Hello,

We sell training gear to table tennis clubs and to players who practise at home. We want a ball launcher that fixes to the end of an ordinary table, plays drills and collects the returned balls. We expect to sell 5,000 a year.

**Play.** It uses 40 to 40.6 mm balls and holds at least 100. We want up to 80 balls a minute, at up to 20 m/s, with top, back or side spin. The kind of spin need not change within a drill. Direction and height must change from one ball to the next. Shots should reach both side lines of the far half, from 300 mm behind the net to the end line. It should also play serves that bounce on the near half first.

**Table.** Tables are 1,525 mm wide with tops 15 to 25 mm thick. One person fits it without tools. It collects balls over at least 1,250 mm of the table's width, but doesn't stick out past the corners. Our catch net stands on two 12 mm poles, and its hem has 2.5 mm hooks.

**Storage.** Without net, hand set and adapter it weighs under 4.5 kg. Packed, it fits in 350 x 350 x 900 mm.

**Power.** Our adapter gives 12 V and 84 W through a 5.5 x 2.1 mm plug, centre plus. Our 2.4 GHz hand set controls it. It is used indoors, sometimes in damp cellars.

This is a mid-priced product, so cost matters, but it must last in a club. A plastics moulder will build it and assemble it by hand at benches. He has no moulds with unscrewing or collapsing cores.

Regards

---

## What the drill and the table demand

At 80 balls a minute there is 0.75 s between shots. The table's edge will lie 190 mm in front of the swing axis. A spot on the side line 300 mm behind the net is then 190 + 1,370 + 300 = 1,860 mm away and 762 mm aside, which is 22.3°. I take 25° each way.

The worst load on the mount is the full robot: 4.0 kg plus 120 balls of 2.7 g, or 42 N, hanging behind the table's edge. The net's mass isn't given and comes on top.

## Choices that set the layout

| Question | Chosen | Alternative, and why it loses |
|---|---|---|
| Ball store | Low tub, balls lifted in a column | A hopper above the head feeds by gravity, but returned balls must be carried up by hand |
| Throwing | Two driven wheels | One wheel against a pad gives the ball half the rim speed: 20 m/s needs 40 m/s, or 15,300 rpm on a 50 mm wheel, and the motor is a 10,000 rpm type |
| Side spin | Head turned by hand on its barrel | A third wheel adds a motor, though the spin need not change in a drill |
| Elevation drive | Servo through two gear pairs | A servo directly on the axis has 0.3 N m rated, and the head's weight takes all of it |
| Table foot | Folding, with a latch | A fixed foot makes the packed depth 368 mm, over the 350 allowed |

## Lifting the balls

The tub's floor falls to a sump. A star wheel takes balls from there, carries them round a curved track and pushes them up the column, each lifting those above. Five paddles at 40 rpm bring 200 pockets a minute, or 2.5 in each 0.75 s, so a full one can still come in time after an empty one; when the first is full, the wheel waits. Two in each 0.75 s need 32 rpm, so the load may slow the motor that far. At 18 rpm there would be 90 pockets a minute, and on the last layer of balls, where about a third may come up empty, only 60 balls (estimate). Six paddles would leave 39.5 x sin 30° = 19.8 mm from a ball's centre to the paddle's middle, less than its radius.

Geared to 18 rpm the worm motor gives 0.6 N m, so at 40 rpm it gives about 0.6 x 18 / 40 = 0.27 N m, or 7 N at 38 mm radius, while the balls stacked above weigh about 0.2 N. The rest is for the spring leaves and for jams: at rated torque the controller backs off and tries again. The paddles are soft, so one that lands on a ball bends. Two spring leaves hold the stack, and a stirrer breaks arches over the sump.

Up to the head, the fixed walls of the way are 43 mm apart, and 41.9 at the narrowest, in the swing journal.

## Throwing

Two 50 mm tyres have their axes 88 mm apart, which leaves a 38 mm nip for a 40 mm ball. At 9,000 rpm their rims run at π x 0.05 x 150 = 23.6 m/s. A ball at 23 m/s carries 0.7 J, so 80 a minute take about 1 W, and each motor gives 7.5 W at its rated 0.008 N m. Different wheel speeds give spin. The head turns 90° each way against a greased O-ring, which holds the setting.

## Aiming between two balls

**Swing.** The neck stands on a hollow journal through which the balls rise. The head, about 0.46 kg at 115 mm, makes most of the 0.007 kg m² to be turned. Reaching 105°/s in 0.05 s takes 0.26 N m. The servo gives 0.8 rated through 62:21 teeth, and 50° takes 0.48 s at full speed.

**Elevation.** The head's weight acts 67 mm from the axis: 0.46 x 9.81 x 0.067 = 0.30 N m. The servo gives 0.6 rated through 36:26 and 18:60 teeth. The range is 20° up and down, and 40° takes 0.32 s at full speed. Ribs tie each pinion's support to its sector's bearing, because the teeth push the two apart.

## Hanging on the edge

A foot lies on the table. A strut folds out underneath, and a rubber-domed M6 spindle in its tip presses up against the top. The dome stands 40 mm beyond the foot's pad, and the centre of mass about 140 mm behind it (estimate). On a 19 mm top the dome therefore carries 42 x 140 / 40 = 147 N, and the foot about 190 N. On a 25 mm top the dome comes 4.4 mm nearer to the pad, so it carries 165 N, and the foot 207 N.

That force acts 29 mm in front of the foot's hinge and would fold the foot up, so its leg would push the robot off the table. A sprung latch holds the leg's end with up to 207 x 29.4 / 41 = 148 N.

A 25 mm top needs the spindle 7.4 mm further in than a 19 mm top, and 8.1 is available. A 15 mm top needs it 4.9 out, with the nut still full of thread.

## Catching wide, storing narrow

Two trays hinge on the tub. Their troughs span about 1,425 mm and their tips 1,501. Their floors slope 3.5° toward the tub. Raised, each drops 22 mm in its slots and stands upright. The tub has two sockets for the poles, and the trays have eyes for the hooks.

## Pieces and processes

At 5,000 a year moulds pay for the housings, while the foot's leaf and latch are laser-cut without a die. Threads are tapping screws, nuts and inserts, so no core has to unscrew.

| Pieces | Material | Process, and what it asks |
|---|---|---|
| Tub, trays, column, neck, head, wings, covers, foot, swing seat | ABS | Injection moulding: even walls, draft, slides for side holes |
| Elbow | ABS | Two alike moulded halves, cemented, since no straight core forms the bend |
| Clear cover, barrel | PC | Injection moulding |
| Strut | PA6-GF30 | Injection moulding, ribbed |
| Riser, star hub, lift wheel, sector | Acetal | Injection moulding; runs dry, hardly swells in damp |
| Other gears, stirrer | PA6 | Injection moulding |
| Star wheel | TPU | Injection moulding |
| Tyres | Silicone | Moulded onto the hubs, so that they can't lift off |
| Wheel hubs; thumb screws | Aluminium; brass | Turning |
| Hinge pins, tray bushes; cross shaft | Free-cutting steel; stainless steel | Turning; flats milled on the shaft |
| Foot leaf, foot latch | Mild steel, painted | Laser and bend |
| Check and gate leaves; latch spring | Spring steel | Stamping; winding |
| Control board | FR4 | Etched and placed |

Bought: two RS-385 motors, the worm motor, two servos, spindle, O-ring, the foot's rubber pad, switch, connectors and fasteners.

## Power and leads

One board sits in the column's rear cover. With everything stalled, the wheels are held to 3.5 A, the feed to 1 A, and the servos draw about 1.9 A at 12 V: 6.4 A, or 77 W. The switch cuts all drives. Its plug is a place wider than the supply's, so a swap closes no circuit.

The feed's limit spares its driver chip, which at 1.5 A may reach about 159 °C against its 150 °C limit (estimate). At 1 A it makes (1 / 1.5)² = 0.44 of the heat. Even if the air round it is at 60 °C, it then reaches about 60 + 0.44 x 99 = 104 °C. The feed motor's 3 W take only 0.25 A.

The wheels' cable hangs in a loop outside, which lets the head turn. The other leads run inside. A curtain keeps those that pass the swing off its gears.

## Assembly and service

Head, neck and column are built one into the next, and the tub apart. The head's halves close round the barrel, the neck's round the barrel and riser, and the column's round the swing seat. A 4 mm pin holds the barrel level while dotted gears are meshed. The column drops into the tub and is held by two thumb screws.

## Against the brief

- **40 to 40.6 mm balls:** met for the fixed way up to the head, 41.9 mm at its narrowest.
- **100 balls:** met, about 120.
- **80 a minute:** to be tested, above all as the tub runs empty. The star wheel brings 5 x 40 = 200 pockets a minute. If a third come up empty on the last layer of balls, 200 x 2/3 = 133 are full (estimate). After two empty ones in a row the third comes at 0.9 s, so that shot is 0.15 s late. How well the pockets fill at this speed, how often two in a row come up empty, and whether 0.27 N m still clears jams, are to be tested.
- **20 m/s:** to be tested; rim speed is 23.6 m/s before slip.
- **Spin:** provided for in every direction; strength to be tested.
- **Far half:** met in direction, 25° against 22.3°; the shots' length is to be tested.
- **Changes between balls:** 0.48 s against 0.75 at rated speed; settling to be tested.
- **Serves:** 20° down puts the first bounce, on a straight path, about 630 mm inside the near edge; the second is to be tested.
- **Tops 15 to 25 mm, no tools:** reached as drawn, with 0.7 mm of spindle travel left on a 25 mm top. The tolerances of mouldings and pad have yet to be summed against that; if they take more, the nut must sit lower in the strut. All is set by hand, but the locking patch's torque has to be worked out for fingers on a 12 mm dome. The hold with the net on is to be tested.
- **Collecting width:** met, about 1,425 mm, with tips inside the corners.
- **Net:** poles and hooks fit, with 12.4 mm sockets and eyes of 3 and 4 mm; the buyer must say whether the net suits poles 90 mm apart, and what it weighs.
- **Mass:** 4.0 kg, estimated; to be weighed.
- **Packed size:** met, 314 x 303 x 789 mm.
- **84 W:** 77 W with all drives stalled, if the controller holds its current limits; to be tested. The jack fits the 5.5 x 2.1 mm plug; its centre must be wired to plus.
- **Hand set:** the board has a 2.4 GHz receiver; the hand set's protocol is still to be asked for, and the link is to be tested.
- **Damp cellars, club use:** to be tested.
- **Moulds:** met with slides; no core unscrews or collapses.
- **Cost:** not costed; pieces, moulds and bench time have to be priced before release.

Weak spots that stay open (the buyer hasn't yet said whether clubs can do without brakes and a hatch, and with the cover's screws):

- There are no brakes, so the head sinks onto its stop without power.
- A tray falls if let go and can trap fingers: safe folding is missed. Each tray needs a damped stay to the tub. The stay's force has to be worked out from the tray's weight, and its ends so that the tray can still drop 22 mm in its slots; it must fold within the packed size.
- There is no hatch at the star wheel; a crushed ball there means lifting the column out.
- The clear cover has four small screws besides its thumb screws.
- The two servo plugs are alike, and a swap exchanges the axes. One plug and its socket need another number of poles.
- A finger can reach the running tyres through the 46 mm muzzle. A guard that lets balls out but keeps fingers off the tyres has to be worked out; a longer muzzle alone won't do, as a hand fits into an opening this wide.
- The feed's driver chip has no vias under its pad. Its temperature with the feed held at 1 A must be tested before release.

The model that follows doesn't have the trays' stays or the muzzle's guard. The robot can't be released without them.

design.py (build123d, millimetres) builds the pieces and their assembly, and ends with product, the parts list, where each made piece names the folder of its shop programs. Its other words: bodies: what moves as one, the first standing still; joins: how the copies of a body hold; joints: a tree, each at 0 in the pose drawn; after: joints that move first; holds_by: the pair that keeps a setting, or hand, or load; loose: taken away before the rest moves; flexible: thin and springy; stops: copies that meet at the end of a range; couples: gears, screws, belts and cables; followers: pushed along until they touch; springs: their two ends; cables: drawn only; order: each copy with the way it comes from, and how far; show: about six seconds of the product at work; comes_out: pulls right out; yearly: how many are made in a year; spec: the ratings, loads, sizes and flows of such a product; turn: leaves its place by turning; drives: what moves each axis; tools: tool points with their payload. Part 1 of 3:

FILE: design.py
"""Two-wheel table tennis robot: ball tub with folding trays, feed column, swinging neck and throwing head."""

import functools
import math

from build123d import *


BALL, WAY = 40, 43  # ITTF ball, and the clear way for it
DRAFT, RIB_DRAFT = 1, 0.6
PILOT, CLEAR, BORE, BOSS, TUBE = 2.3, 3.2, 6, 5.6, 9  # for ST2.9 tapping screws
SMALL_PILOT, SMALL_CLEAR, SMALL_BORE, SMALL_BOSS, SMALL_TUBE = 1.7, 2.4, 4.6, 4.6, 7.6  # for ST2.2
M4_CLEAR, INSERT_HOLE, INSERT_LENGTH = 4.4, 5, 6  # for M4 screws and heat-set inserts

# Tub
TUB_WALL, TUB_HALF, TUB_LEAN, TUB_CORNER = 2.6, 157, 3.4, 6
TUB_FRONT, TUB_REAR, BAY_HALF, BAY_REAR = -189.4, 57, 74, 104  # at the floor
RIM_Z, REAR_RIM_Z, DECK_Z, DECK_HALF, ARCH_Z = 195, 229, 221, 61, 30
EAR_IN, EAR_OUT, EAR_Z, PARAPET_Y, PARAPET_HALF = 47, 67, 217, -153.2, 91
PLATE_Y, PLATE_T = (-177, 45), 3.4  # outer faces of the walls that carry the trays
SILL_X, SILL_Z, FALL_X, FALL_Y = 150, 130, 5, 4  # the floor falls toward the sump
SUMP_Y, SUMP_FALL, RECESS_Y = -141, 22, -156
RECESS_Z, TONGUE_HALF, TONGUE_Z, EAR_BLEND, PILLAR = 48, 18.5, 140, 7, 9
POLE_AT, POLE_HOLE, POLE_DEEP = (45, 85), 12.4, 60  # sockets for the catch net's two 12 mm poles

# Trays; the catch net, a sewn accessory on two poles, is left off
PIVOT_X, PIVOT_Z, TRAY_RISE, TRAY_DROP = 113, 173, 2.5, 22
TRAY_WALL, TRAY_GAP, LUG_R, TRAY_BILGES = 2.5, 0.9, 18.5, (20, 7)
TRAY_ROOT, TRAY_END, TRAY_TIP, TRAY_FLOOR, TRAY_TAPER = 48, 604, 638, -41, 1
CREASE, CREASE_T, BEAD_T, BEAD_H, TIP_EYE, TIP_HOLE = (53, 86), 0.8, 1.2, 2.5, (622, -8.6), 3
NET_EYES, NET_HOLE = (130, 280, 430, 580), 4  # for the hooks in the net's hem
BUSH_D, BUSH_LENGTH, BUSH_FLANGE, BUSH_RIM, BUSH_BORE, BUSH_SPIGOT, PIVOT_HOLE = 8, 4, 16, 1.5, 5.3, 7, 7.1

# Table mount
PIN_D, PIN_HOLE, CLIP_GROOVE, CLIP_T, GROOVE_W, PIN_END = 6, 6.2, 5, 0.7, 0.8, 3.2  # DIN 6799 clips of size 5
FOOT_Y, FOOT_Z, TABLE_Z = -168, 209, 199
LEAF_T, LEAF_HALF, CURL_HALF, LEAF_REACH, LEAF_DROP, LEAF_BEND, CURL_ANGLE, CURL_RELIEF = 2, 46.5, 27, 22, 41, 2, 270, 4
KNUCKLE_X, KNUCKLE_GAP, SOLE_RIM = 11.5, 2, 1
SOLE_R, SOLE_Y, SOLE_T, FOOT_RIBS, FOOT_SCREW, LEAF_HOLE = 50, -46, 3.5, (-30, -15, 0, 15, 30), (38, -2.5), (29, -36)
PAD_HALF, PAD_W, PAD_T, PAD_SUNK = 40, 12, 2, 1.4  # rubber under the foot
LATCH_Y, LATCH_Z, LATCH_T, LATCH_HALF, LATCH_EYE, LATCH_BAR, LATCH_CATCH, LATCH_OPEN = -165, 171, 1.5, 46.4, 6, (7, 20), 4.5, 13
WIRE, COIL_R, COILS, COIL_X, COIL_PITCH, SPRING_LEG = 0.8, 3.9, 4, 24, 0.85, 16  # the latch's torsion spring
STRUT_Y, STRUT_Z, STRUT_OUT, PIN_WAY, HEEL_RIB = -179, 86, 36, 10, 32
STRUT_HALF, STRUT_GAP, STRUT_ARCH, STRUT_TOP, STRUT_HEEL, STRUT_BACK, STRUT_WALL = 44.5, 19, 58, 106, 36, 7, 3
TABLE_T = 19  # thickness of the table top as set; the levelling spindle reaches tops of 15 to 25
SPINDLE_Y, SPINDLE_LENGTH, SPINDLE_HOLE, DOME_D, DOME_SKIRT, NUT_SEAT, NUT_H, NUT_WALL = 4.2, 30, 6.4, 12, 5, 83.2, 5.2, 3.4  # M6

# Column, measured from its foot
COLUMN_Z, COLUMN_H, COLUMN_HALF, COLUMN_FRONT, COLUMN_REAR, COLUMN_WALL = 35, 356, 40, -14, 54, 2.5
STAR_R, STAR_Z, STAR_TIP, PADDLES, PADDLE_HALF = 38, 62, 50, 5, 6
STAR_HUB, STAR_RING, STAR_KEY, PADDLE_ROOT, PADDLE_END = 11, 23, 8.5, 6.6, 3
CHEEK, SNOUT_Y, SNOUT_H, MOUTH_H, ROOM_Z = 22, -93, 134, 68, 66
COLUMN_SCREWS, COLUMN_SEAT = ((38, 78), (38, 134), (-72, 108)), 3
FEED_HOLES = [(z, y) for y in (-9, 9) for z in (-9, 24)]  # JGY-370 gear motor
FEED_SCREWS = [(y - STAR_R, z + STAR_Z) for z, y in FEED_HOLES]
CAP_Y, CAP_Z, CAP_X, CAP_SCREWS, LEAD_AT, LEAD_HOLE = (-68, -16.5), (41, 131), 52.5, ((-60.5, 52), (-60.5, 120)), (28.5, 123), 5
CHECK_X, CHECK_Z, CHECK_T, CHECK_W, CHECK_FOOT, CHECK_BLADE, CHECK_ANGLE, CHECK_BEND = 24.2, 96, 0.4, 8, 16, 38, 15, 2
CHECK_SCREW, CHECK_PEG, PEG_HOLE = -6, -12.5, 2
STIR_X, STIR_T, STIR_HUB, STIR_END, STIR_Z, STIR_TIP, STIR_LIFT, PAWL, PAWL_BEARING = -21.7, 3, 12.6, 1.3, (59, 72), -130, 22, 26, -98.5
APRON_HALF, APRON_Z, APRON_T = 44, (78, 98), 3.4
EYE_Z, EYE_HALF = 173, (8, 4)  # window of the ball sensor
WINDOW_HALF, WINDOW_T, WINDOW_X, THUMB_Z, BEAD_Z, COLLAR_Z, COLLAR_HALF = 33.5, 2.2, 29, 176, 295, 326, 26.3
WINDOW_SCREWS = [(WINDOW_X, z) for z in (200, 299)]
COVER_WALL, COVER_Y, BULGE_Y, BULGE_Z, COVER_SCREWS = 2.2, 64, 75, 257, ((58.3, 100), (58.3, 286))
LUG_AT, LUG_T = (51, 66), 4
JACK_AT, SWITCH_AT, VENT_Z = (16, 276), (0, 310), range(206, 240, 8)
BOARD_W, BOARD_H, BOARD_T, BOARD_R, BOARD_Z = 64, 104, 1.6, 2, 197
BOARD_HOLES = [(x, y) for x in (-27, 27) for y in (-47, 47)]
SOCKETS = {"supply": ("VH", 2, 24, 32), "switch": ("VH", 3, 13, 32), "feed": ("XH", 2, 14, -45),  # series, poles, x, y
           "swing": ("XH", 3, 10, 42), "lift": ("XH", 3, -2, 42), "head": ("KK", 4, -15, 42)}
PITCH, MATED = {"XH": 2.5, "VH": 3.96, "KK": 2.54}, {"XH": 9.8, "VH": 16.5, "KK": 16}  # JST XH and VH, Molex KK 254
NO_PIN = ("VH", 3, 1)  # series, poles, place: the switch's header (B2P3-VH) has no middle pin, so the supply's plug closes no circuit on it
KNOB_D, KNOB_H, KNOB_NECK, KNOB_NECK_H, KNOB_THREAD, KNOB_RELIEF = 12, 12, 8, 5, 9, 1.5

# Gears and servos
MODULE, BACKLASH, GEAR_W, WIDE_W, GEAR_WEB, SERVO_HUB, SHAFT_HUB, HUB_LENGTH = 1, 0.2, 6, 8, 3, 9.6, 12, 12
SWING_TEETH, SWING_PINION, SWING_BEARING, SWING_SPAN, SWING_PLAY = 62, 21, 78, 9, 0.15
LIFT_WHEEL, SHAFT_GEAR, SHAFT_PINION, SECTOR_TEETH = 36, 26, 18, 60
SERVO_HOLES = [(-10 + x, y) for x in (-24, 24) for y in (-5, 5)]  # standard 40 x 20 servo
SERVO_HOLE, SERVO_SPIGOT, MARK_D, MARK_DEEP = 4.4, 4.25, 1.2, 0.5
SERVO_TAB, SERVO_GEAR, SPLINE_D, SPLINE_TOP, GEAR_SEAT = 2.5, 10.5, 5.9, 13.5, 4.5  # 25-tooth servo spline

# Neck, measured from its underside
NECK_Z, NECK_LEFT, NECK_RIGHT, WALL = 393, 34, 54, 2
NECK = [(-42, 0, 4), (44, 0, 6), (44, 28, 25), (-4, 150, 14), (-36, 167, 14), (-60, 140, 12), (-73, 103, 10), (-42, 52, 14)]
NECK_SCREWS = ((-11, 140), (-36, 152), (-35.5, 38), (34, 20))
BEND_R, AXIS_Z, MOUTH_Z, MOUTH_LEFT, MOUTH_RIGHT = 48, 107, (74, 141), 30.5, 44
BOX = [(-22, 0, 4), (30, 0, 4), (30, 44, 40), (18, 81, 7), (-17, 81, 7), (-22, 44, 60)]
BOX_X, BOX_SCREWS, BOX_CABLE, CABLE_SLOT, HEAD_CABLE = 78, ((-13, 9), (20, 44)), (-72.5, 24), 3.2, 3
RISER_R, RISER_FOOT, SEAT_Z, SEAT_T, THRUST_R, THRUST_Z = 23.8, -31, -7, 3, 27.3, -3.4
SADDLE_Z, KEY_Z, KEY_D, RISER_PLAY = 29, 10, 5, 0.2
LOOM_R, LOOM_BEARING, LOOM_W, LOOM_LENGTH, LOOM_SWEEP = 37.3, 126, 6.2, 14, 21  # the cables' way, wide enough for their plugs
GUARD_R, GUARD_T, GUARD_ARC, GUARD_X = 32.8, 1.1, (99, 162), -5
SWING_TIE, LIFT_TIE, TIE_GAP = 1.4, 1, 1  # ribs between the bearings of a gear pair, and their room beside the gears
SHAFT_BEARING, WHEEL_BEARING = -66, -27  # from the elevation axis and from the cross shaft
GEAR_X, SECTOR_X, TRUNNION_D, GUSSET, CHEEK_X, KEY_AF = -31, 29.3, 9, 10.5, 26, 14
SHAFT_D, SHAFT_SEAT, SHAFT_FLAT, SHAFT_JOURNAL, SHAFT_END = 6, 5.5, 1.8, 3.5, 47
NECK_JOINT, BOX_JOINT, LOOM_WINDOW = 16, 54, (19, 14)  # where screw tubes meet their bosses, and the cables' way
ELBOW_BOSSES, ELBOW_X, ELBOW_LIP = (35, 55), 28.8, 1.5
RIG_AT, RIG_D = (-8.5, 15), 4.1  # from the elevation axis: a 4 mm pin through the neck holds the barrel level while the gears go in
HORN_BEARING, HORN_LENGTH, HORN_HALF, STOP_R, STOP_D = 30, 43, 8, 38, 10  # stops of the elevation

# Head, measured from the middle of its face
FACE_Y, HEAD_H, HEAD_D, HEAD_W, HEAD_R, HEAD_TIP, HEAD_FLAT, FACE_T = -162, 76, 86, 40, 28, 24, 14, 3
MUZZLE_D, MUZZLE_LENGTH, DIAL_D = 46, 24.5, 63
WING_Y, WING = (16, 70), [(20, 64.5), (61.5, 63.5, 7), (68.5, 44, 9), (36, 0, 48)]
WING_SCREWS, WING_POST = ((24.5, 59), (47, 32), (24.5, -59), (60, -59)), 46
HEAD_SCREWS, HEAD_SEAT, HEAD_SPIGOT, WING_LEAD = ((21, 30), (77, 48)), 12, 4.5, (32.9, 52)
CONDUITS, CONDUIT_D, CONDUIT_BORE = ((19.7, -55), (19.7, 55)), 6, 3.4
RAIL_X, RAIL_Z, RAIL_T = 20.2, 5.2, 1.3
GATE_X, GATE_Y, GATE_T, GATE_W, GATE_FOOT, GATE_BLADE, GATE_FLARE, GATE_ANGLES, GATE_BEND = 24.5, 38.5, 0.3, 6, 13, 23, 6, (15, -35), 2
GATE_SCREW, GATE_PEG = -5, -10.5
HEAD_VENTS, VENT_D = ((47, 47), (58, -17)), 14
WHEEL_Y, WHEEL_Z, WHEEL_D, TYRE_BORE, TYRE_W, HUB_HALF, HUB_FLANGE = 47, 44, 50, 36, 10, 6, 39
HUB_BOSS, HUB_END, HUB_BORE, SET_SCREW_AT = 10, 11.5, 2.35, 8.8
MOTOR_X, MOTOR_D, MOTOR_SHAFT, MOTOR_HOLES = 14, 27.7, 2.3, 8  # 385 motor
BARREL_R, GROOVE_R, RING_Y, DOWEL_Y, DOWEL_D, DOWEL_LENGTH, TAB_HALF = 25, 23.5, 69.8, 77.8, 5, 12, 1.25
RING_CORD, RING_SQUEEZE, MUZZLE_LEAD = 2, 0.2, 1.2

SWING, LIFT, SPIN, OVERRUN = 25, 20, 90, 3  # each way; the driven axes have hard stops just past their range
TUB_BALLS, TRAY_BALLS, HEAP_SLOPE, HEAP_HALF = 54, 33, 12, 130


def tan(angle):
    return math.tan(math.radians(angle))


def lean(height, draft=RIB_DRAFT):
    """How far a drafted face moves over that height."""
    return height * tan(draft)


def polar(radius, angle, about=(0, 0)):
    return (about[0] + radius * math.cos(math.radians(angle)), about[1] + radius * math.sin(math.radians(angle)))


def centres(*teeth):
    return MODULE * sum(teeth) / 2


def meshed(turn, teeth, other, bearing):
    """How a gear stands that meshes with one at that turn."""
    return bearing + 180 + 180 / other - (turn - bearing) * teeth / other


STAR, AXIS, BEND = (-STAR_R, STAR_Z), (-BEND_R, AXIS_Z), (-BEND_R, AXIS_Z - BEND_R)
REACH = -BEND_R - FACE_Y  # from the elevation axis to the face
SWING_SERVO = polar(centres(SWING_TEETH, SWING_PINION) + SWING_PLAY, SWING_BEARING)
SWING_SERVO_Z, RISER_RING = RISER_FOOT - SERVO_GEAR, RISER_FOOT + WIDE_W
POST_CORED = SWING_SERVO_Z + 10
SHAFT = polar(centres(SECTOR_TEETH, SHAFT_PINION), SHAFT_BEARING, AXIS)
LIFT_SERVO = polar(centres(LIFT_WHEEL, SHAFT_GEAR), WHEEL_BEARING, SHAFT)
LIFT_SERVO_X = GEAR_X - SERVO_GEAR
SWING_TURN = meshed(90, SWING_TEETH, SWING_PINION, SWING_BEARING)
SHAFT_TURN = meshed(SHAFT_BEARING, SECTOR_TEETH, SHAFT_PINION, SHAFT_BEARING)
WHEEL_TURN = meshed(SHAFT_TURN, SHAFT_GEAR, LIFT_WHEEL, WHEEL_BEARING)
SWING_POSTS = [(SWING_SERVO[0] + x, SWING_SERVO[1] + y) for x, y in SERVO_HOLES]
LIFT_POSTS = [(LIFT_SERVO[0] + y, LIFT_SERVO[1] + x) for x, y in SERVO_HOLES]
ELBOW_SPOTS = [polar(BEND_R, angle, BEND) for angle in ELBOW_BOSSES]
LIFT_STOPS = [polar(STOP_R, HORN_BEARING + side * (LIFT + OVERRUN + math.degrees(math.asin((HORN_HALF + STOP_D / 2) / STOP_R))), AXIS) for side in (1, -1)]
STIR_AT = COLUMN_SCREWS[2]
CHEEK_OUT = CHEEK + COLUMN_WALL
SIDES = (1, -1)
ADD, CUT, COMMON, APART = Mode.ADD, Mode.SUBTRACT, Mode.INTERSECT, Mode.PRIVATE


# Sketch and feature helpers. Across x a sketch is drawn in (y, z), across y in (x, z), across z in (x, y).
def level(axis, at):
    return {"x": Plane.YZ.offset(at), "y": Plane.XZ.offset(-at), "z": Plane.XY.offset(at)}[axis]


def oblong(u0, u1, v0, v1, radius=0):
    return [(u0, v0, radius), (u1, v0, radius), (u1, v1, radius), (u0, v1, radius)]


def mirrored(half):
    """An outline that is symmetric about u = 0, from its right half."""
    return half + [(-c[0], *c[1:]) for c in half[::-1] if c[0]]


def outline(corners, inset=0):
    """A sketch through corners (u, v) or (u, v, radius), with all edges moved inward by inset."""
    if sum(a[0] * b[1] - a[1] * b[0] for a, b in zip(corners, corners[1:] + corners[:1])) < 0:
        corners = corners[::-1]
    points, moved = [Vector(*c[:2]) for c in corners], []
    for k, corner in enumerate(corners):
        a, b = (points[k] - points[k - 1]).normalized(), (points[(k + 1) % len(points)] - points[k]).normalized()
        radius = corner[2] and max(corner[2] - inset * math.copysign(1, a.cross(b).Z), 1) if len(corner) > 2 else 0
        moved.append((points[k] + Vector(-a.Y - b.Y, a.X + b.X) * (inset / (1 + a.dot(b))), radius))
    with BuildSketch() as sketch:
        Polygon(*[point for point, _ in moved], align=None)
        for point, radius in moved:
            if radius:
                fillet(sketch.vertices().sort_by_distance(point)[0], radius)
    return sketch.sketch


def prism(axis, corners, start, end, inset=0, draft=0, mode=ADD):
    """Extrudes an outline along an axis; with draft it narrows toward the end."""
    plane = level(axis, start)
    if (level(axis, end).origin - plane.origin).dot(plane.z_dir) < 0:
        plane, corners = plane.reverse(), [(c[0], -c[1], *c[2:]) for c in corners]
    with BuildPart() as part:
        extrude(outline(corners, inset), abs(end - start), dir=(0, 0, 1), taper=draft)
    return feature(plane.location * part.part, mode)


def rib(axis, corners, root, tip, mode=ADD):
    """A drafted rib or pocket, given by its outline at the tip."""
    return prism(axis, corners, root, tip, -lean(abs(tip - root)), RIB_DRAFT, mode)


def tie(axis, spots, root, tip, t):
    """Drafted ribs from spot to spot, t thick at the tip."""
    for a, b in zip(spots, spots[1:]):
        across = math.degrees(math.atan2(b[1] - a[1], b[0] - a[0])) + 90
        rib(axis, [polar(side * t / 2, across, end) for end, side in ((a, 1), (a, -1), (b, -1), (b, 1))], root, tip)


def pegs(axis, spots, root, tip, d, mode=ADD, draft=RIB_DRAFT, within=None):
    """Round bosses or cored holes, d across at the tip."""
    made, length = [], abs(tip - root)
    for spot in spots:
        start, end = (level(axis, at).from_local_coords(spot) for at in (root, tip))
        plane = Plane(start, z_dir=end - start)
        peg = Solid.make_cone(d / 2 + lean(length, draft), d / 2, length, plane) if draft else Solid.make_cylinder(d / 2, length, plane)
        made.append(feature(peg & within if within else peg, mode))
    return made


def holes(axis, spots, start, end, d, mode=CUT):
    return pegs(axis, spots, start, end, d, mode, 0)


def lead_in(axis, spots, mouth, depth, d):
    """Chamfers the mouths of holes; the depth's sign gives their way."""
    return pegs(axis, spots, mouth, mouth + depth, d, CUT, 45)


def pilots(axis, spots, mouth, depth, d=PILOT):
    """Drafted holes for tapping screws, d across at the mouth; the depth's sign gives their way."""
    return pegs(axis, spots, mouth, mouth + depth, d - 2 * lean(abs(depth)), CUT)


def block(front, side, inset=0, mode=ADD):
    """The solid that has these outlines seen along y and along x."""
    return feature(prism("y", front, -800, 800, inset, mode=APART) & prism("x", side, -800, 800, inset, mode=APART), mode)


def turned(corners, about=Axis.Z, arc=360, mode=ADD):
    """Revolves an outline of (radius, height) about z, or of (radius, y) about y."""
    return revolve((Plane.XZ if about == Axis.Z else Plane.XY) * outline(corners), about, arc, mode=mode)


def feature(shape, mode):
    if mode != APART:
        add(shape, mode=mode)
    return shape


def half_tooth(teeth, r):
    """Half the angle that an involute tooth fills at that radius."""
    pitch = MODULE * teeth / 2
    involute = lambda radius: math.tan(a := math.acos(min(pitch * math.cos(math.radians(20)) / radius, 1))) - a
    return math.degrees((math.pi * MODULE / 2 - BACKLASH / 2) / (2 * pitch) + involute(pitch) - involute(r))


def gear(teeth, first=None, last=None):
    """An involute spur gear with a tooth on +u, or the sector from tooth first to tooth last."""
    pitch = MODULE * teeth / 2
    base, root, tip = pitch * math.cos(math.radians(20)), pitch - 1.25 * MODULE, pitch + MODULE
    half = lambda r: half_tooth(teeth, r)
    low, step = max(base, root), 360 / teeth
    numbers = range(teeth) if first is None else range(first, last + 1)
    with BuildSketch() as sketch:
        with BuildLine() as line:
            edges = []
            for k in numbers:
                spot = lambda r, side: polar(r, k * step + side * half(r))
                for side in (-1, 1):
                    edges.append(Edge.make_three_point_arc(*[spot(r, side) for r in (low, 0.6 * low + 0.4 * tip, tip)]))
                    if root < low:
                        edges.append(Edge.make_line(spot(root, side), spot(low, side)))
                edges.append(Edge.make_line(spot(tip, -1), spot(tip, 1)))
                edges.append(Edge.make_line(spot(root, 1), (0, 0) if k == last else polar(root, (k + 1) * step - half(root))))
            if first is not None:
                edges.append(Edge.make_line((0, 0), polar(root, first * step - half(root))))
            add(edges)
        make_face(line.edges())
    return sketch.sketch


def timing_mark(teeth, bearing, face, depth):
    """A dot at the mesh: the dots of a pair face each other when the axis and its servo stand in the middle."""
    holes("z", [polar(MODULE * (teeth / 2 - 1.25) - MARK_D / 2 - 0.5, bearing)], face, face + depth, MARK_D)


def servo_posts(axis, spots, root, seat):
    """Posts whose spigots enter the servo's holes and so set the gears' centres; gives the spigots' end."""
    end = seat + math.copysign(SERVO_TAB - 0.3, seat - root)
    pegs(axis, spots, root, seat, BOSS)
    holes(axis, spots, seat, end, SERVO_SPIGOT, ADD)
    return end


def strip(points, t, radius):
    """The section of a bent strip: t thick, to the left of a line through the points."""
    ways = [(Vector(b) - Vector(a)).normalized() for a, b in zip(points, points[1:])]
    near, far = [], []
    for point, a, b in zip(points, ways[:1] + ways, ways + ways[-1:]):
        turn, moved = a.cross(b).Z, Vector(point) + Vector(-a.Y - b.Y, a.X + b.X) * (t / (1 + a.dot(b)))
        near.append((*point, radius + t * (turn > 0) if turn else 0))
        far.append((moved.X, moved.Y, radius + t * (turn < 0) if turn else 0))
    return near + far[::-1]


def spline_outline(d):
    return [polar(d / 2 - 0.3 * (k % 2), k * 360 / 50) for k in range(50)]


def hexagon(across, turn=0):
    return [polar(across / math.sqrt(3), 60 * k + turn) for k in range(6)]


def flatted(d, flat):
    """A round section with a flat toward +u."""
    with BuildSketch() as sketch:
        Circle(d / 2)
        with Locations((flat + d / 2, 0)):
            Rectangle(d, d, mode=CUT)
    return sketch.sketch


def flatted_bore(d, flat, floor, mouth):
    """A drafted bore along z for a shaft with a flat."""
    play = lambda z: 0.05 + lean(z - floor)
    loft([Pos(Z=z) * flatted(d + 2 * play(z), flat + play(z)) for z in (floor, mouth)], ruled=True, mode=CUT)


# Head
def head_side(z):
    return HEAD_W - max(abs(z) - HEAD_FLAT, 0) * (HEAD_W - HEAD_TIP) / (HEAD_H - HEAD_FLAT)


HEAD_SECTION = mirrored([(head_side(90), -90), (HEAD_W, -HEAD_FLAT), (HEAD_W, HEAD_FLAT), (head_side(90), 90)])
HEAD_EDGE = HEAD_H - lean(HEAD_TIP, DRAFT)
FACE = mirrored([(HEAD_TIP, -HEAD_EDGE, 3.5), (HEAD_W, -HEAD_FLAT), (HEAD_W, HEAD_FLAT), (HEAD_TIP, HEAD_EDGE, 3.5)])
MOTOR_AT = (WHEEL_Y, -WHEEL_Z)
MOTOR_SCREWS = [(WHEEL_Y, -WHEEL_Z + z) for z in (-MOTOR_HOLES, MOTOR_HOLES)]


@functools.cache
def head_form(inset=0):
    with BuildPart() as form:
        prism("x", [(-20, -HEAD_H), (HEAD_D, -HEAD_H, HEAD_R), (HEAD_D, HEAD_H, HEAD_R), (-20, HEAD_H)], 0, HEAD_W + 2, inset, DRAFT)
        prism("y", HEAD_SECTION, -10, HEAD_D + 10, inset, mode=COMMON)
        rim = [e for e in form.edges() if e.bounding_box().min.X > 10 and e.center().Y > -9 and not (e.bounding_box().size.Y > 60 and abs(e.center().Z) < 20)]
        fillet(rim, 3 - inset)
    return form.part


def make_head_half():
    """Used twice, turned half round the barrel: each carries one motor."""
    skin = head_form(WALL / 2)
    with BuildPart() as half:
        add(head_form())
        add(head_form(WALL), mode=CUT)
        prism("z", [(-1, -30), (50, -30), (50, FACE_T + lean(50)), (-1, FACE_T - lean(1))], -90, 90, mode=CUT)
        feature(rib("x", oblong(RING_Y - 1.8, RING_Y + 1.8, -28, 28), HEAD_W, 0, APART) & skin, ADD)  # friction land
        rails = prism("z", [(RAIL_X, 0), (RAIL_X, RING_Y - 7.5), (WAY / 2 + 0.3, RING_Y - 3.6), (BARREL_R + 0.6, RING_Y - 3.4), (BARREL_R + 0.7, RING_Y),
                            (HEAD_W, RING_Y), (HEAD_W, 0)], -20, 20, mode=APART)
        for side in SIDES:  # rails carry the ball from the barrel to the muzzle when the head lies on its side
            add(rib("x", oblong(MUZZLE_LENGTH + 0.7, RING_Y + 1, side * RAIL_Z, side * (RAIL_Z + RAIL_T)), HEAD_W - 1, RAIL_X - 1, APART) & rails)
        leaf_seat(HEAD_W - 1, GATE_X, oblong(GATE_Y - GATE_FOOT + 0.5, GATE_Y + GATE_SCREW, -1.2, 1.2), (GATE_Y + GATE_SCREW, 0), (GATE_Y + GATE_PEG, 0))
        for y, radius in ((RING_Y, GROOVE_R + RING_CORD - RING_SQUEEZE), (HEAD_D, GROOVE_R + 0.15)):
            holes("y", [(0, 0)], y - 1.3 * WALL, y + 4, 2 * radius)
        pegs("x", [MOTOR_AT], HEAD_W, MOTOR_X - WALL, MOTOR_D + 0.6 + 2 * WALL, within=skin)  # motor well
        pegs("x", [MOTOR_AT], HEAD_W, MOTOR_X, MOTOR_D + 0.6, CUT)
        holes("x", [MOTOR_AT], 0, MOTOR_X, 10.2)
        holes("x", MOTOR_SCREWS, 0, MOTOR_X, 2.7)
        holes("x", [(WHEEL_Y + y, -WHEEL_Z) for y in (-10, 10)], 0, MOTOR_X, 5)
        for (y, z), end in zip(HEAD_SCREWS, (TAB_HALF, 0)):
            pegs("x", [(y, z)], HEAD_W, HEAD_SEAT - WALL, TUBE, within=skin)
            pegs("x", [(y, z)], HEAD_W, end, BOSS + 0.4 if end else HEAD_SPIGOT + 2.6, within=skin)
            pegs("x", [(y, -z)], HEAD_W, end, BOSS + 0.4, within=skin)
            pegs("x", [(y, z)], HEAD_W, HEAD_SEAT, BORE, CUT)
            pegs("x", [(y, z)], 0, HEAD_SEAT, CLEAR, CUT)
        (y, z), (rear, high) = HEAD_SCREWS
        holes("x", [(rear, -high)], 0, -1.5, HEAD_SPIGOT, ADD)  # these spigots line the two wheels up
        holes("x", [(rear, high)], 0, 1.7, HEAD_SPIGOT + 0.1)
        lead_in("x", [(rear, high)], 0, 0.3, HEAD_SPIGOT + 0.1)
        pilots("x", [(y, -z)], TAB_HALF, 19)
        pilots("x", [(rear, -high)], -1.5, 19)
        pegs("x", [(DOWEL_Y, 0)], HEAD_W - 1, BARREL_R + 4.5, TUBE)  # the spin's stop pin lies captive between this boss and the barrel
        rib("x", oblong(DOWEL_Y - 0.7, DOWEL_Y + 0.7, 1 - HEAD_FLAT, HEAD_FLAT - 1), HEAD_W - 1, BARREL_R + 4.5)
        holes("x", [(DOWEL_Y, 0)], BARREL_R, BARREL_R + 0.4 + DOWEL_LENGTH, DOWEL_D + 0.1)
        pegs("x", HEAD_VENTS, HEAD_W + 1, 25, VENT_D, CUT)  # the wheels draw air round the motors
        for y, z in WING_SCREWS:
            pegs("x", [(y, z)], head_side(z) - 1, WING_POST, SMALL_BOSS)
        pilots("x", WING_SCREWS, WING_POST, -9, SMALL_PILOT)
        pegs("x", CONDUITS, HEAD_W, 0, CONDUIT_D, within=skin)  # the lower motor's wires cross the head in a closed tube
        pegs("x", CONDUITS, HEAD_W, 0, CONDUIT_BORE, CUT)
    return half.part


def leaf_seat(wall, face, web, screw, peg):
    """A boss, a rib and a peg for a spring leaf."""
    pegs("x", [screw], wall, face, SMALL_BOSS + 0.4)
    rib("x", web, wall, face)
    holes("x", [peg], face, face - 1.5, PEG_HOLE - 0.1, ADD)
    pilots("x", [screw], face, 10, SMALL_PILOT)


def make_gate_leaf():
    """The two stand free and 3 mm closer than a ball is wide: none rolls into the wheels, and each stroke of the feed pushes one through."""
    crest = polar(GATE_BLADE, GATE_ANGLES[0])
    with BuildPart() as leaf:
        prism("y", strip([(-GATE_FOOT, 0), (0, 0), crest, polar(GATE_FLARE, GATE_ANGLES[1], crest)], GATE_T, GATE_BEND), -GATE_W / 2, GATE_W / 2)
        holes("z", [(GATE_SCREW, 0)], 0, 1, SMALL_CLEAR)
        holes("z", [(GATE_PEG, 0)], 0, 1, PEG_HOLE)
    return leaf.part


@functools.cache
def wing_form(inset=0):
    with BuildPart() as form:
        prism("y", WING + [(c[0], -c[1], *c[2:]) for c in WING[-2::-1]], 0, HEAD_D, inset)
        front, rear = WING_Y
        prism("z", [(0, front - lean(30, 1.5)), (80, front + lean(50, 1.5)), (80, rear - lean(50, 1.5)), (0, rear + lean(30, 1.5))], -90, 90, inset, mode=COMMON)
        fillet([e for e in form.edges() if e.bounding_box().size.Y < 5 and e.center().X > 30], 3 - inset)
    return form.part


def make_wing():
    """Motor cover and grip, used twice."""
    with BuildPart() as wing:
        add(wing_form())
        add(wing_form(WALL), mode=CUT)
        prism("y", HEAD_SECTION, 0, HEAD_D, mode=CUT)
        pegs("x", WING_SCREWS, 70, WING_POST - 1, SMALL_TUBE, within=wing_form(WALL / 2))
        pegs("x", WING_SCREWS, 70, WING_POST + WALL, SMALL_BORE, CUT)
        holes("x", WING_SCREWS, WING_POST - 2, WING_POST, SMALL_BOSS + 0.3)
        lead_in("x", WING_SCREWS, WING_POST - 1, 0.4, SMALL_BOSS + 0.3)
        holes("x", WING_SCREWS, WING_POST, WING_POST + WALL, SMALL_CLEAR)
        add(wing_notch(), mode=CUT)
    return wing.part


def wing_notch():
    x, z = WING_LEAD
    return prism("y", [(x - 9, z - 2.2), (x + 1.8, z - 1.8, 1.7), (x + 1.8, z + 1.8, 1.7), (x - 9, z + 2.2)], WING_Y[1] - 5, WING_Y[1] + 3, mode=APART)


def make_face_plate():
    """The muzzle; its two tabs are clamped between the head's halves."""
    y, z = HEAD_SCREWS[0]
    with BuildPart() as plate:
        prism("y", FACE, FACE_T, 0, draft=1.5)
        fillet(plate.faces().sort_by(Axis.Y)[0].edges(), 1.2)
        prism("y", FACE, FACE_T, FACE_T + 2.5, WALL + 0.4)  # locating lip
        prism("y", FACE, FACE_T, FACE_T + 2.5, WALL + 1.8, mode=CUT)
        pegs("y", [(0, 0)], FACE_T, MUZZLE_LENGTH, MUZZLE_D + 3.4)
        tabs = prism("y", oblong(-TAB_HALF, TAB_HALF, -z - 4, z + 4), FACE_T, MUZZLE_LENGTH, -lean(y - FACE_T - 1), RIB_DRAFT, APART)
        add(tabs & prism("x", [(0, -z - 4), (y + 3.4, -z - 3.4, 3.3), (y + 3.4, z + 3.4, 3.3), (0, z + 4)], -5, 5, mode=APART))
        turned([(0, -1), (DIAL_D / 2, -1), (DIAL_D / 2, 0.6), (MUZZLE_D / 2 + 0.8, 0.6), (MUZZLE_D / 2, 1.4),
                (MUZZLE_D / 2 - 0.4, MUZZLE_LENGTH - 2 * MUZZLE_LEAD), (MUZZLE_D / 2 - 0.4 + MUZZLE_LEAD, MUZZLE_LENGTH), (0, MUZZLE_LENGTH)], Axis.Y, mode=CUT)
        for angle in range(0, 360, 90):
            prism("y", [polar(30.5, angle), polar(28, angle + 3.5), polar(28, angle - 3.5)], 0, 1, mode=CUT)  # spin marks
        holes("x", [(y, z), (y, -z)], -5, 5, CLEAR)
    return plate.part


def make_wheel_hub():
    r, rim = TYRE_BORE / 2, HUB_FLANGE / 2
    with BuildPart() as hub:
        turned([(0, -HUB_HALF), (rim, -HUB_HALF), (rim, -TYRE_W / 2), (r, -TYRE_W / 2), (r, TYRE_W / 2), (rim, TYRE_W / 2), (rim, HUB_HALF),
                (HUB_BOSS / 2, HUB_HALF),
                (HUB_BOSS / 2, HUB_END - 0.4), (HUB_BOSS / 2 - 0.4, HUB_END), (0, HUB_END)])
        holes("z", [(0, 0)], -HUB_HALF, HUB_END, HUB_BORE)
        lead_in("z", [(0, 0)], HUB_END, -0.3, HUB_BORE)
        holes("x", [(0, SET_SCREW_AT)], -HUB_BOSS, HUB_BOSS, 3)  # M3
    return hub.part


def make_tyre():
    """Vulcanised onto the primed hub: a loose tyre would lift off at speed."""
    r, half = TYRE_BORE / 2, TYRE_W / 2
    with BuildPart() as tyre:
        turned([(r, -half), (WHEEL_D / 2, -half, 1.5), (WHEEL_D / 2, half, 1.5), (r, half)])
    return tyre.part


# Neck
BELL_Y, BELL_R, BARREL_END = -4, 29.3, RING_Y - 3 - REACH


@functools.cache
def barrel_bore():
    with BuildPart() as bore:
        turned([(0, BELL_Y + 1), (CHEEK_X - 0.1, BELL_Y + 1), (CHEEK_X - 0.2, BELL_Y - 0.5), (WAY / 2 + 0.4, -13), (WAY / 2, BARREL_END - 1),
                (0, BARREL_END - 1)], Axis.Y)
        rib("y", oblong(-CHEEK_X, CHEEK_X, -32, 32), HORN_LENGTH, BELL_Y)
    return bore.part


def spin_stop(side):
    return oblong(DOWEL_Y - REACH - 4, DOWEL_Y - REACH + 4, side * (BARREL_R - 2), side * (BARREL_R + 3))


def make_barrel():
    """Swings on the neck's trunnions; the head turns on it."""
    ring, neck = RING_Y - REACH, HEAD_D - WALL / 2 - 0.2 - REACH
    horn = lambda reach, side: polar(side * HORN_HALF, HORN_BEARING + 90, polar(reach, HORN_BEARING))
    groove = lambda y, half: [(BARREL_R, y + half + 0.2), (GROOVE_R, y + half), (GROOVE_R, y - half), (BARREL_R, y - half - 0.2)]
    with BuildPart() as barrel:
        turned([(0, BELL_Y), (BELL_R - 2.3, BELL_Y), (BELL_R - 0.2, BELL_Y - 0.5), (BELL_R - 0.2, BELL_Y - 2.5), (BARREL_R, -14), *groove(neck, 1.4),
                *groove(ring, 1.25), (BARREL_R, BARREL_END + 0.6), (WAY / 2 - 1, BARREL_END), (0, BARREL_END)], Axis.Y)
        for side in (-1, 1):
            prism("x", spin_stop(side), DOWEL_D / 2, DOWEL_D / 2 + 4, 0, RIB_DRAFT)
        rib("x", [(-9, -14), (-9, 14), (-2, 17.5, 4), horn(STOP_R - 5, 1), (*horn(HORN_LENGTH, 1), 4), (*horn(HORN_LENGTH, -1), 4), horn(24, -1), (4, -16, 6)],
            -WAY / 2 - 0.5, -SECTOR_X)  # horn between the neck's two stops
        pegs("x", [RIG_AT], -15, -SECTOR_X, RIG_D + 3)
        pegs("x", [RIG_AT], -SECTOR_X, -WAY / 2 - 1.5, RIG_D, CUT)
        pegs("x", [(0, 0)], 20, SECTOR_X, 22)
        prism("x", hexagon(KEY_AF), SECTOR_X, SECTOR_X + GEAR_WEB)
        add(barrel_bore(), mode=CUT)
        for side in (-1, 1):
            pegs("x", [(0, 0)], side * 35, side * 15, TRUNNION_D + 0.2, CUT)
    return barrel.part


def make_sector():
    """Elevation sector; the tooth that meshes with the head level points along +x."""
    with BuildPart() as sector:
        extrude(gear(SECTOR_TEETH, -10, 5), WIDE_W)
        holes("z", [(0, 0)], 0, GEAR_WEB, KEY_AF + 10, ADD)
        pegs("z", [(0, 0)], WIDE_W, GEAR_WEB, MODULE * SECTOR_TEETH - 8.5, CUT)
        prism("z", hexagon(KEY_AF + 0.15, -SHAFT_BEARING), 0, GEAR_WEB, mode=CUT)
        timing_mark(SECTOR_TEETH, 0, WIDE_W, -MARK_DEEP)
    return sector.part


def make_elbow_half():
    """Used twice: the lips of each enter the rebates of the other, and cemented they close round the ball's way from the riser to the barrel."""
    spots = [polar(BEND_R, angle) for angle in ELBOW_BOSSES]
    with BuildPart() as half:
        add(elbow_form(WAY / 2 + WALL))
        pegs("z", spots, WAY / 2 - 2, ELBOW_X, SMALL_BOSS + 0.4)
        add(elbow_form(WAY / 2), mode=CUT)
        holes("z", spots, ELBOW_X, ELBOW_X - 5.8, SMALL_PILOT)
        for side in SIDES:
            rim = lambda inner, outer, low, high: Plane.XZ * outline(oblong(BEND_R + side * (WAY / 2 + inner), BEND_R + side * (WAY / 2 + outer), low, high))
            revolve(Rot(Z=4) * rim(0, 0.9, -ELBOW_LIP, 0), revolution_arc=38)
            revolve(Rot(Z=47.8) * rim(-1, 0.95, 0, ELBOW_LIP + 0.1), revolution_arc=38.4, mode=CUT)
        for axis in "xy":
            prism(axis, [(-1, -1), (0.2, -1), (0.2 + lean(31), 30), (-1, 30)], 0, 80, mode=CUT)  # drafted ends
    return half.part


def elbow_form(radius):
    with BuildPart() as form:
        with BuildSketch(Plane.XZ):
            with Locations((BEND_R, 0)):
                Circle(radius)
            split(bisect_by=Plane.XZ, keep=Keep.BOTTOM)
        revolve(revolution_arc=90)
    return form.part


def riser_r(z):
    return RISER_R - lean(z - RISER_RING)


def make_riser():
    """The swing journal, with the swing sector at its foot; the balls rise through it."""
    top, ring = BEND[1], RISER_RING
    with BuildPart() as riser:
        turned([(0, RISER_FOOT), (RISER_R + 1.8, RISER_FOOT), (RISER_R + 1.7, ring), (RISER_R, ring), (riser_r(top), top), (0, top)])
        extrude(Pos(Z=RISER_FOOT) * Rot(Z=90) * gear(SWING_TEETH, -SWING_SPAN, SWING_SPAN), WIDE_W)
        add(riser_pocket(), mode=CUT)
        turned([(0, RISER_FOOT), (RISER_R - 0.6, RISER_FOOT), (riser_r(RISER_FOOT + 2) - WALL, RISER_FOOT + 2), (riser_r(top) - WALL, top), (0, top)], mode=CUT)
        holes("x", [(0, KEY_Z)], -30, 30, KEY_D + 0.1)
        timing_mark(SWING_TEETH, SWING_BEARING, RISER_FOOT, MARK_DEEP)
    return riser.part


def riser_pocket():
    with BuildPart() as pocket:
        turned([(RISER_R + 1, RISER_FOOT), (RISER_R + 3.4, RISER_FOOT), (RISER_R + 3.2, RISER_FOOT + 5), (RISER_R + 1.2, RISER_FOOT + 5)], arc=90)
    return Rot(Z=45) * pocket.part

def make_swing_seat():
    """Lid of the column: bearing of the swing, and carrier of its servo."""
    half, top, low = COLUMN_HALF - COLUMN_WALL - 0.2, SEAT_Z + SEAT_T, RISER_RING + 0.3
    bore = lambda z: riser_r(z) + RISER_PLAY
    with BuildPart() as seat:
        prism("z", mirrored([(half, COLUMN_FRONT + 3.1, 5.5), (half, COLUMN_REAR - 3.6), (half - 3.2, COLUMN_REAR - 3.6), (half - 3.2, COLUMN_REAR - 0.2)]),
              SEAT_Z, top)
        turned([(bore(low) + 0.4, low), (RISER_R + 1.8, low), (RISER_R + 2, SEAT_Z), (THRUST_R + 0.1, SEAT_Z), (THRUST_R + 0.1, top), (THRUST_R, THRUST_Z),
                (0, THRUST_Z), (0, low)])
        frame = [polar(GUARD_R + GUARD_T, GUARD_ARC[0]), (0, 0), *SWING_POSTS[2:], (GUARD_X, SWING_POSTS[3][1])]
        tie("z", frame, SEAT_Z, low + TIE_GAP, SWING_TIE)  # with the curtain, a closed frame from the bearing to the servo's posts holds the pinion in mesh
        turned([(0, low), (bore(low) + 0.4, low), (bore(low + 0.4), low + 0.4), (bore(0), 0), (0, 0)], mode=CUT)
        end = servo_posts("z", SWING_POSTS, SEAT_Z, SWING_SERVO_Z)
        pegs("z", SWING_POSTS, top, POST_CORED, CLEAR, CUT)
        pilots("z", SWING_POSTS, end, POST_CORED - end)
        skirt, (first, last) = RISER_FOOT - 1.5, GUARD_ARC  # a curtain keeps the cables off the sector and the pinion
        root = lean(SEAT_Z - skirt)
        section = Plane.XZ * outline([(GUARD_R, skirt), (GUARD_R + GUARD_T, skirt), (GUARD_R + GUARD_T + root, SEAT_Z), (GUARD_R - root, SEAT_Z)])
        revolve(Rot(Z=first) * section, revolution_arc=last - first)
        for angle in GUARD_ARC:
            pegs("z", [polar(GUARD_R + 0.9, angle)], SEAT_Z, skirt, 1.9)
        rib("z", oblong(GUARD_X - GUARD_T / 2, GUARD_X + GUARD_T / 2, GUARD_R + 0.5, COLUMN_REAR - 4), SEAT_Z, skirt)
        ends = [e for e in seat.edges() if math.isclose(e.bounding_box().min.Z, low + TIE_GAP, abs_tol=0.01) and e.bounding_box().size.Z > 1]
        fillet(ends, SWING_TIE / 2)  # where the frame's ribs take up their load
        with BuildSketch(Plane.XY.offset(SEAT_Z)):
            SlotArc(Edge.make_three_point_arc(*[polar(LOOM_R, LOOM_BEARING + a) for a in (-LOOM_SWEEP, 0, LOOM_SWEEP)]), LOOM_W)
        extrude(amount=SEAT_T, mode=CUT)
    return seat.part


def spur(teeth, width, hub, length):
    """A moulded spur gear, cored between hub and rim."""
    extrude(gear(teeth), width)
    rim = MODULE * teeth / 2 - 3.6
    if rim > hub / 2 + 2:
        pegs("z", [(0, 0)], width, GEAR_WEB, 2 * rim, CUT)
    pegs("z", [(0, 0)], GEAR_WEB, length, hub)


def servo_gear(teeth, width, *mark):
    with BuildPart() as wheel:
        spur(teeth, width, SERVO_HUB, width)
        timing_mark(teeth, *mark)
        prism("z", spline_outline(SPLINE_D + 0.04), 0, SPLINE_TOP - SERVO_GEAR, mode=CUT)
        holes("z", [(0, 0)], 0, width, CLEAR)
        pegs("z", [(0, 0)], width, GEAR_SEAT, BORE, CUT)
    return wheel.part


def shaft_gear(teeth, width, bearing):
    with BuildPart() as wheel:
        spur(teeth, width, SHAFT_HUB, HUB_LENGTH)
        timing_mark(teeth, bearing - SHAFT_TURN, width, -MARK_DEEP)
        flatted_bore(SHAFT_SEAT, SHAFT_FLAT, 0, HUB_LENGTH)
    return wheel.part


def make_swing_pinion():
    return servo_gear(SWING_PINION, WIDE_W, SWING_BEARING + 180 - SWING_TURN, 0, MARK_DEEP)


def make_lift_wheel():
    return servo_gear(LIFT_WHEEL, GEAR_W, WHEEL_BEARING + 180 - WHEEL_TURN, GEAR_W, -MARK_DEEP)


def make_shaft_gear():
    return shaft_gear(SHAFT_GEAR, GEAR_W, WHEEL_BEARING)


def make_shaft_pinion():
    with BuildPart() as pinion:
        add(shaft_gear(SHAFT_PINION, WIDE_W, SHAFT_BEARING + 180))
        pegs("z", [(SHAFT_FLAT + 3, 0)], 0, WIDE_W - 2, 2, CUT)  # cores the wall behind the flat
    return pinion.part


SHAFT_STEPS = (-NECK_LEFT, GEAR_X, GEAR_X + HUB_LENGTH, SECTOR_X, SECTOR_X + HUB_LENGTH, SHAFT_END)


def make_cross_shaft():
    a, b, c, d, e, f = SHAFT_STEPS
    journal, seat, body = SHAFT_JOURNAL / 2, SHAFT_SEAT / 2, SHAFT_D / 2
    with BuildPart() as shaft:
        turned([(0, a), (journal - 0.3, a), (journal, a + 0.3), (journal, b), (seat - 0.3, b), (seat, b + 0.3), (seat, c), (body, c), (body, d), (seat, d), (seat, e - 0.3), (seat - 0.3, e), (journal, e),
                (journal, f - 0.3), (journal - 0.3, f), (0, f)])
        for start, end in ((b, c), (d, e)):
            prism("z", oblong(SHAFT_FLAT, SHAFT_D, -SHAFT_D, SHAFT_D), start, end, mode=CUT)
    return shaft.part


@functools.cache
def neck_form(depth, inset=0):
    with BuildPart() as form:
        prism("x", NECK, 0, depth - inset, inset, DRAFT)
        fillet(form.faces().sort_by(Axis.X)[-1].edges(), 3 - inset)
    return form.part


def neck_mouth(depth):
    return prism("x", [(-85, MOUTH_Z[0]), (-47, MOUTH_Z[0]), (-47, MOUTH_Z[1]), (-85, MOUTH_Z[1])], 0, depth, 0, DRAFT, APART)


def neck_shell(depth, mouth, shoulder):
    """What the two halves of the neck share, drawn toward +x."""
    wall, bore = depth - WALL / 2, lambda z: riser_r(z) + 0.08
    add(neck_form(depth))
    add(neck_form(depth, WALL), mode=CUT)
    add(neck_mouth(mouth), mode=CUT)
    feature(turned([(RISER_R - 1, THRUST_Z), (THRUST_R - 2.2, THRUST_Z), (THRUST_R - 0.8, THRUST_Z + 0.6), (THRUST_R - 0.8, 1), (RISER_R - 1, 1)],
                   mode=APART) & prism("x", oblong(-40, 40, -10, 10), 0, 40, mode=APART), ADD)
    feature(rib("x", oblong(-28, 28, SADDLE_Z, SADDLE_Z + 1.6), wall, 0, APART), ADD)  # saddle of the riser
    turned([(0, -5), (bore(-5), -5), (bore(SADDLE_Z + 5), SADDLE_Z + 5), (0, SADDLE_Z + 5)], mode=CUT)
    pegs("x", [(0, KEY_Z)], wall, bore(KEY_Z) + 0.1, KEY_D + 1.5)  # key of the riser
    holes("x", [(0, KEY_Z)], bore(KEY_Z) + 0.1, bore(KEY_Z) - 1.8, KEY_D, ADD)
    pegs("x", [(0, KEY_Z)], WAY / 2 - 1, wall - 2, 2.6, CUT)
    pegs("x", [AXIS], wall, shoulder + 0.2, TRUNNION_D + 3)  # trunnion
    for y, z in ((GUSSET, 0.7), (0.7, GUSSET)):  # its gussets keep the barrel and the sector in place
        rib("x", oblong(AXIS[0] - y, AXIS[0] + y, AXIS_Z - z, AXIS_Z + z), wall, shoulder + 0.2)
    holes("x", [AXIS], shoulder + 0.2, CHEEK_X + 0.7, TRUNNION_D, ADD)
    pegs("x", [AXIS], CHEEK_X + 0.7, CHEEK_X + 0.3, TRUNNION_D - 0.8, draft=45)
    pegs("x", [AXIS], CHEEK_X, depth - WALL, 5.4, CUT)


def servo_window():
    y, z = LIFT_SERVO
    return prism("x", oblong(y - 10.5, y + 10.5, z - 30.6, z + 10.6, 1.5), NECK_LEFT - WALL - 0.5, NECK_LEFT, mode=APART)


def loom_way(end):
    return Rot(Z=180 - LOOM_BEARING) * prism("z", oblong(LOOM_R - LOOM_W / 2, LOOM_R + LOOM_W / 2, -LOOM_LENGTH / 2, LOOM_LENGTH / 2, 2), 3.5, end, mode=APART)


def make_neck_left():
    wall, servo = NECK_LEFT - WALL / 2, -LIFT_SERVO_X
    with BuildPart() as half:
        neck_shell(NECK_LEFT, MOUTH_LEFT, SECTOR_X)
        pegs("x", LIFT_STOPS, wall, CHEEK_X, STOP_D)
        rib("x", [ELBOW_SPOTS[1], polar(2, 90, ELBOW_SPOTS[1]), polar(2, 90, LIFT_STOPS[1]), LIFT_STOPS[1]], wall, ELBOW_X - 1.5)
        pegs("x", LIFT_STOPS, CHEEK_X, NECK_LEFT - WALL, STOP_D - 2 * WALL, CUT)
        pegs("x", NECK_SCREWS, wall, -WALL, TUBE, within=neck_reach())
        pegs("x", NECK_SCREWS, -WALL, -NECK_JOINT - 1.5, TUBE - 0.6)
        pegs("x", NECK_SCREWS, NECK_LEFT, 0, BORE - 0.2, CUT)
        pegs("x", NECK_SCREWS, -NECK_JOINT - 2, 0, CLEAR, CUT)
        holes("x", NECK_SCREWS, -NECK_JOINT - 2, -NECK_JOINT, BOSS + 0.25)
        lead_in("x", NECK_SCREWS, -NECK_JOINT - 1.5, 0.4, BOSS + 0.25)
        pegs("x", ELBOW_SPOTS, wall, ELBOW_X - 1.5, SMALL_TUBE)  # sockets of the elbow
        holes("x", ELBOW_SPOTS, ELBOW_X - 2, ELBOW_X, SMALL_BOSS + 0.65)
        lead_in("x", ELBOW_SPOTS, ELBOW_X - 1.5, 0.4, SMALL_BOSS + 0.65)
        holes("x", ELBOW_SPOTS[1:], ELBOW_X, NECK_LEFT - WALL, 3.4)
        holes("x", [(AXIS[0] + RIG_AT[0], AXIS_Z + RIG_AT[1])], SECTOR_X, NECK_LEFT, RIG_D)
        holes("x", ELBOW_SPOTS[:1], ELBOW_X, NECK_LEFT, SMALL_CLEAR)
        holes("x", ELBOW_SPOTS[:1], ELBOW_X + WALL, NECK_LEFT, SMALL_BORE)
        pegs("x", [SHAFT], wall, -GEAR_X + 0.2, 8)
        holes("x", [SHAFT], -GEAR_X, NECK_LEFT, SHAFT_JOURNAL + 0.2)
        lead_in("x", [SHAFT], 0.2 - GEAR_X, 0.3, SHAFT_JOURNAL + 0.2)
        add(servo_window(), mode=CUT)
        end = servo_posts("x", LIFT_POSTS, wall, servo)
        pilots("x", LIFT_POSTS, end, NECK_LEFT - 1 - end)
        pegs("x", BOX_SCREWS, wall, BOX_JOINT + 1.5, TUBE)  # for the motor box
        pegs("x", BOX_SCREWS, NECK_LEFT - WALL - 0.2, BOX_JOINT - WALL, BORE, CUT)
        holes("x", BOX_SCREWS, BOX_JOINT - WALL, BOX_JOINT, CLEAR)
        holes("x", BOX_SCREWS, BOX_JOINT, BOX_JOINT + 2, BOSS + 0.25)
        lead_in("x", BOX_SCREWS, BOX_JOINT + 1.5, -0.4, BOSS + 0.25)
        holes("x", [LOOM_WINDOW], NECK_LEFT - WALL - 0.2, NECK_LEFT, LOOM_LENGTH)  # cable ways
        add(loom_way(-1), mode=CUT)
        mirror(about=Plane.YZ, mode=Mode.REPLACE)
    return half.part


def neck_reach():
    """Where the left half's screw tubes may stand: inside its skin, and inside the right half."""
    return neck_form(NECK_LEFT, WALL / 2) + prism("x", NECK, 0, -WALL, WALL + 0.3, mode=APART)


def make_neck_right():
    wall = NECK_RIGHT - WALL / 2
    with BuildPart() as half:
        neck_shell(NECK_RIGHT, MOUTH_RIGHT, SECTOR_X + GEAR_WEB)
        pegs("x", NECK_SCREWS, wall, NECK_JOINT, BOSS)
        y, z = NECK_SCREWS[2]
        add(rib("x", oblong(NECK[0][0] + WALL / 2, y - 1.6, z - 1.8, z + 1.8), wall, NECK_JOINT + 2, APART) & neck_form(NECK_RIGHT, WALL / 2))
        pilots("x", NECK_SCREWS, NECK_JOINT, 19)
        pegs("x", ELBOW_SPOTS[:1], wall, ELBOW_X - 1.5, SMALL_TUBE)  # socket of the elbow
        holes("x", ELBOW_SPOTS[:1], ELBOW_X - 2, ELBOW_X + 0.05, SMALL_BOSS + 0.65)
        lead_in("x", ELBOW_SPOTS[:1], ELBOW_X - 1.5, 0.4, SMALL_BOSS + 0.65)
        pegs("x", ELBOW_SPOTS[:1], ELBOW_X, NECK_RIGHT - WALL, 3.4, CUT)
        pegs("x", [SHAFT], wall, SECTOR_X + HUB_LENGTH + 0.2, 7.5)  # bearing of the cross shaft
        tie("x", [(AXIS[0], AXIS_Z - GUSSET + LIFT_TIE), SHAFT], wall, SECTOR_X + HUB_LENGTH + TIE_GAP, LIFT_TIE)  # holds it to the trunnion, and so the pinion in mesh
        holes("x", [SHAFT], SECTOR_X, SHAFT_END + 0.5, SHAFT_JOURNAL + 0.2)
        lead_in("x", [SHAFT], SECTOR_X + HUB_LENGTH + 0.2, 0.3, SHAFT_JOURNAL + 0.2)
        pegs("x", [SHAFT], SHAFT_END, NECK_RIGHT - WALL, SHAFT_JOURNAL - 0.3, CUT)
    return half.part


@functools.cache
def box_form(inset=0):
    with BuildPart() as form:
        prism("x", BOX, -NECK_LEFT, -BOX_X + inset, inset, DRAFT)
        fillet(form.faces().sort_by(Axis.X)[0].edges(), 3 - inset)
    return form.part


def box_notch():
    """The head's cable is laid in from the rim, with its plug on."""
    (x, y), r = BOX_CABLE, CABLE_SLOT / 2
    mouth = r + lean(BOX_X - NECK_LEFT)
    return prism("z", [(1 - NECK_LEFT, y - mouth), (x - r, y - r, r - 0.1), (x - r, y + r, r - 0.1), (1 - NECK_LEFT, y + mouth)], -1, 4, mode=APART)


def make_motor_box():
    with BuildPart() as box:
        add(box_form())
        add(box_form(WALL), mode=CUT)
        pegs("x", BOX_SCREWS, -BOX_X + 1, -BOX_JOINT, BOSS)
        pilots("x", BOX_SCREWS, -BOX_JOINT, -19)
        add(box_notch(), mode=CUT)
    return box.part


# Column
TRACK_R = STAR_R + WAY / 2 + COLUMN_WALL
SEAT_LEVEL = NECK_Z - COLUMN_Z + SEAT_Z


def column_front(x):
    return COLUMN_FRONT + lean(x)


def chute(y, radius=TRACK_R - COLUMN_WALL):
    """The ramp runs from the sump straight into the star's round track, so that no ball can loiter under a paddle's tip."""
    return STAR_Z - radius / math.cos(math.radians(SUMP_FALL)) - (STAR_R + y) * tan(SUMP_FALL)


@functools.cache
def column_form(inset=0):
    """Drawn toward +x; the room inside is open at the top and at the back."""
    rear, top, back = COLUMN_REAR + 3 * inset, COLUMN_H + 3 * inset, TRACK_R - STAR_R
    with BuildPart() as form:
        prism("z", [(-9, column_front(-9)), (COLUMN_HALF, column_front(COLUMN_HALF), 8), (COLUMN_HALF, 80), (-9, 80)], -20, 380, inset)
        prism("x", [(SNOUT_Y, -20), (0, -20), (0, SNOUT_H), (SNOUT_Y, SNOUT_H, 40)], 0, CHEEK_OUT - inset, inset, RIB_DRAFT)
        prism("x", [(-110, chute(-110, TRACK_R)), (back, chute(back, TRACK_R), TRACK_R), (back, ROOM_Z), (rear, ROOM_Z), (rear, top), (-110, top)],
              0, COLUMN_HALF + 1, inset, RIB_DRAFT, COMMON)
    return form.part


def column_openings():
    """The ball's way up the front, the wider part round the swing seat, and the mouth."""
    front, rear = SNOUT_Y - 3, SNOUT_Y + 6
    return [prism("x", oblong(-WAY / 2, -5, 80, COLUMN_H + 5), 0, CHEEK, 0, RIB_DRAFT, APART),
            prism("x", oblong(-WAY / 2, -5, COLLAR_Z - 1, COLUMN_H + 5), 0, COLLAR_HALF, 0, RIB_DRAFT, APART),
            prism("x", [(front, chute(front)), (rear, chute(rear)), (rear, MOUTH_H), (front, MOUTH_H)], 0, CHEEK, 0, RIB_DRAFT, APART)]
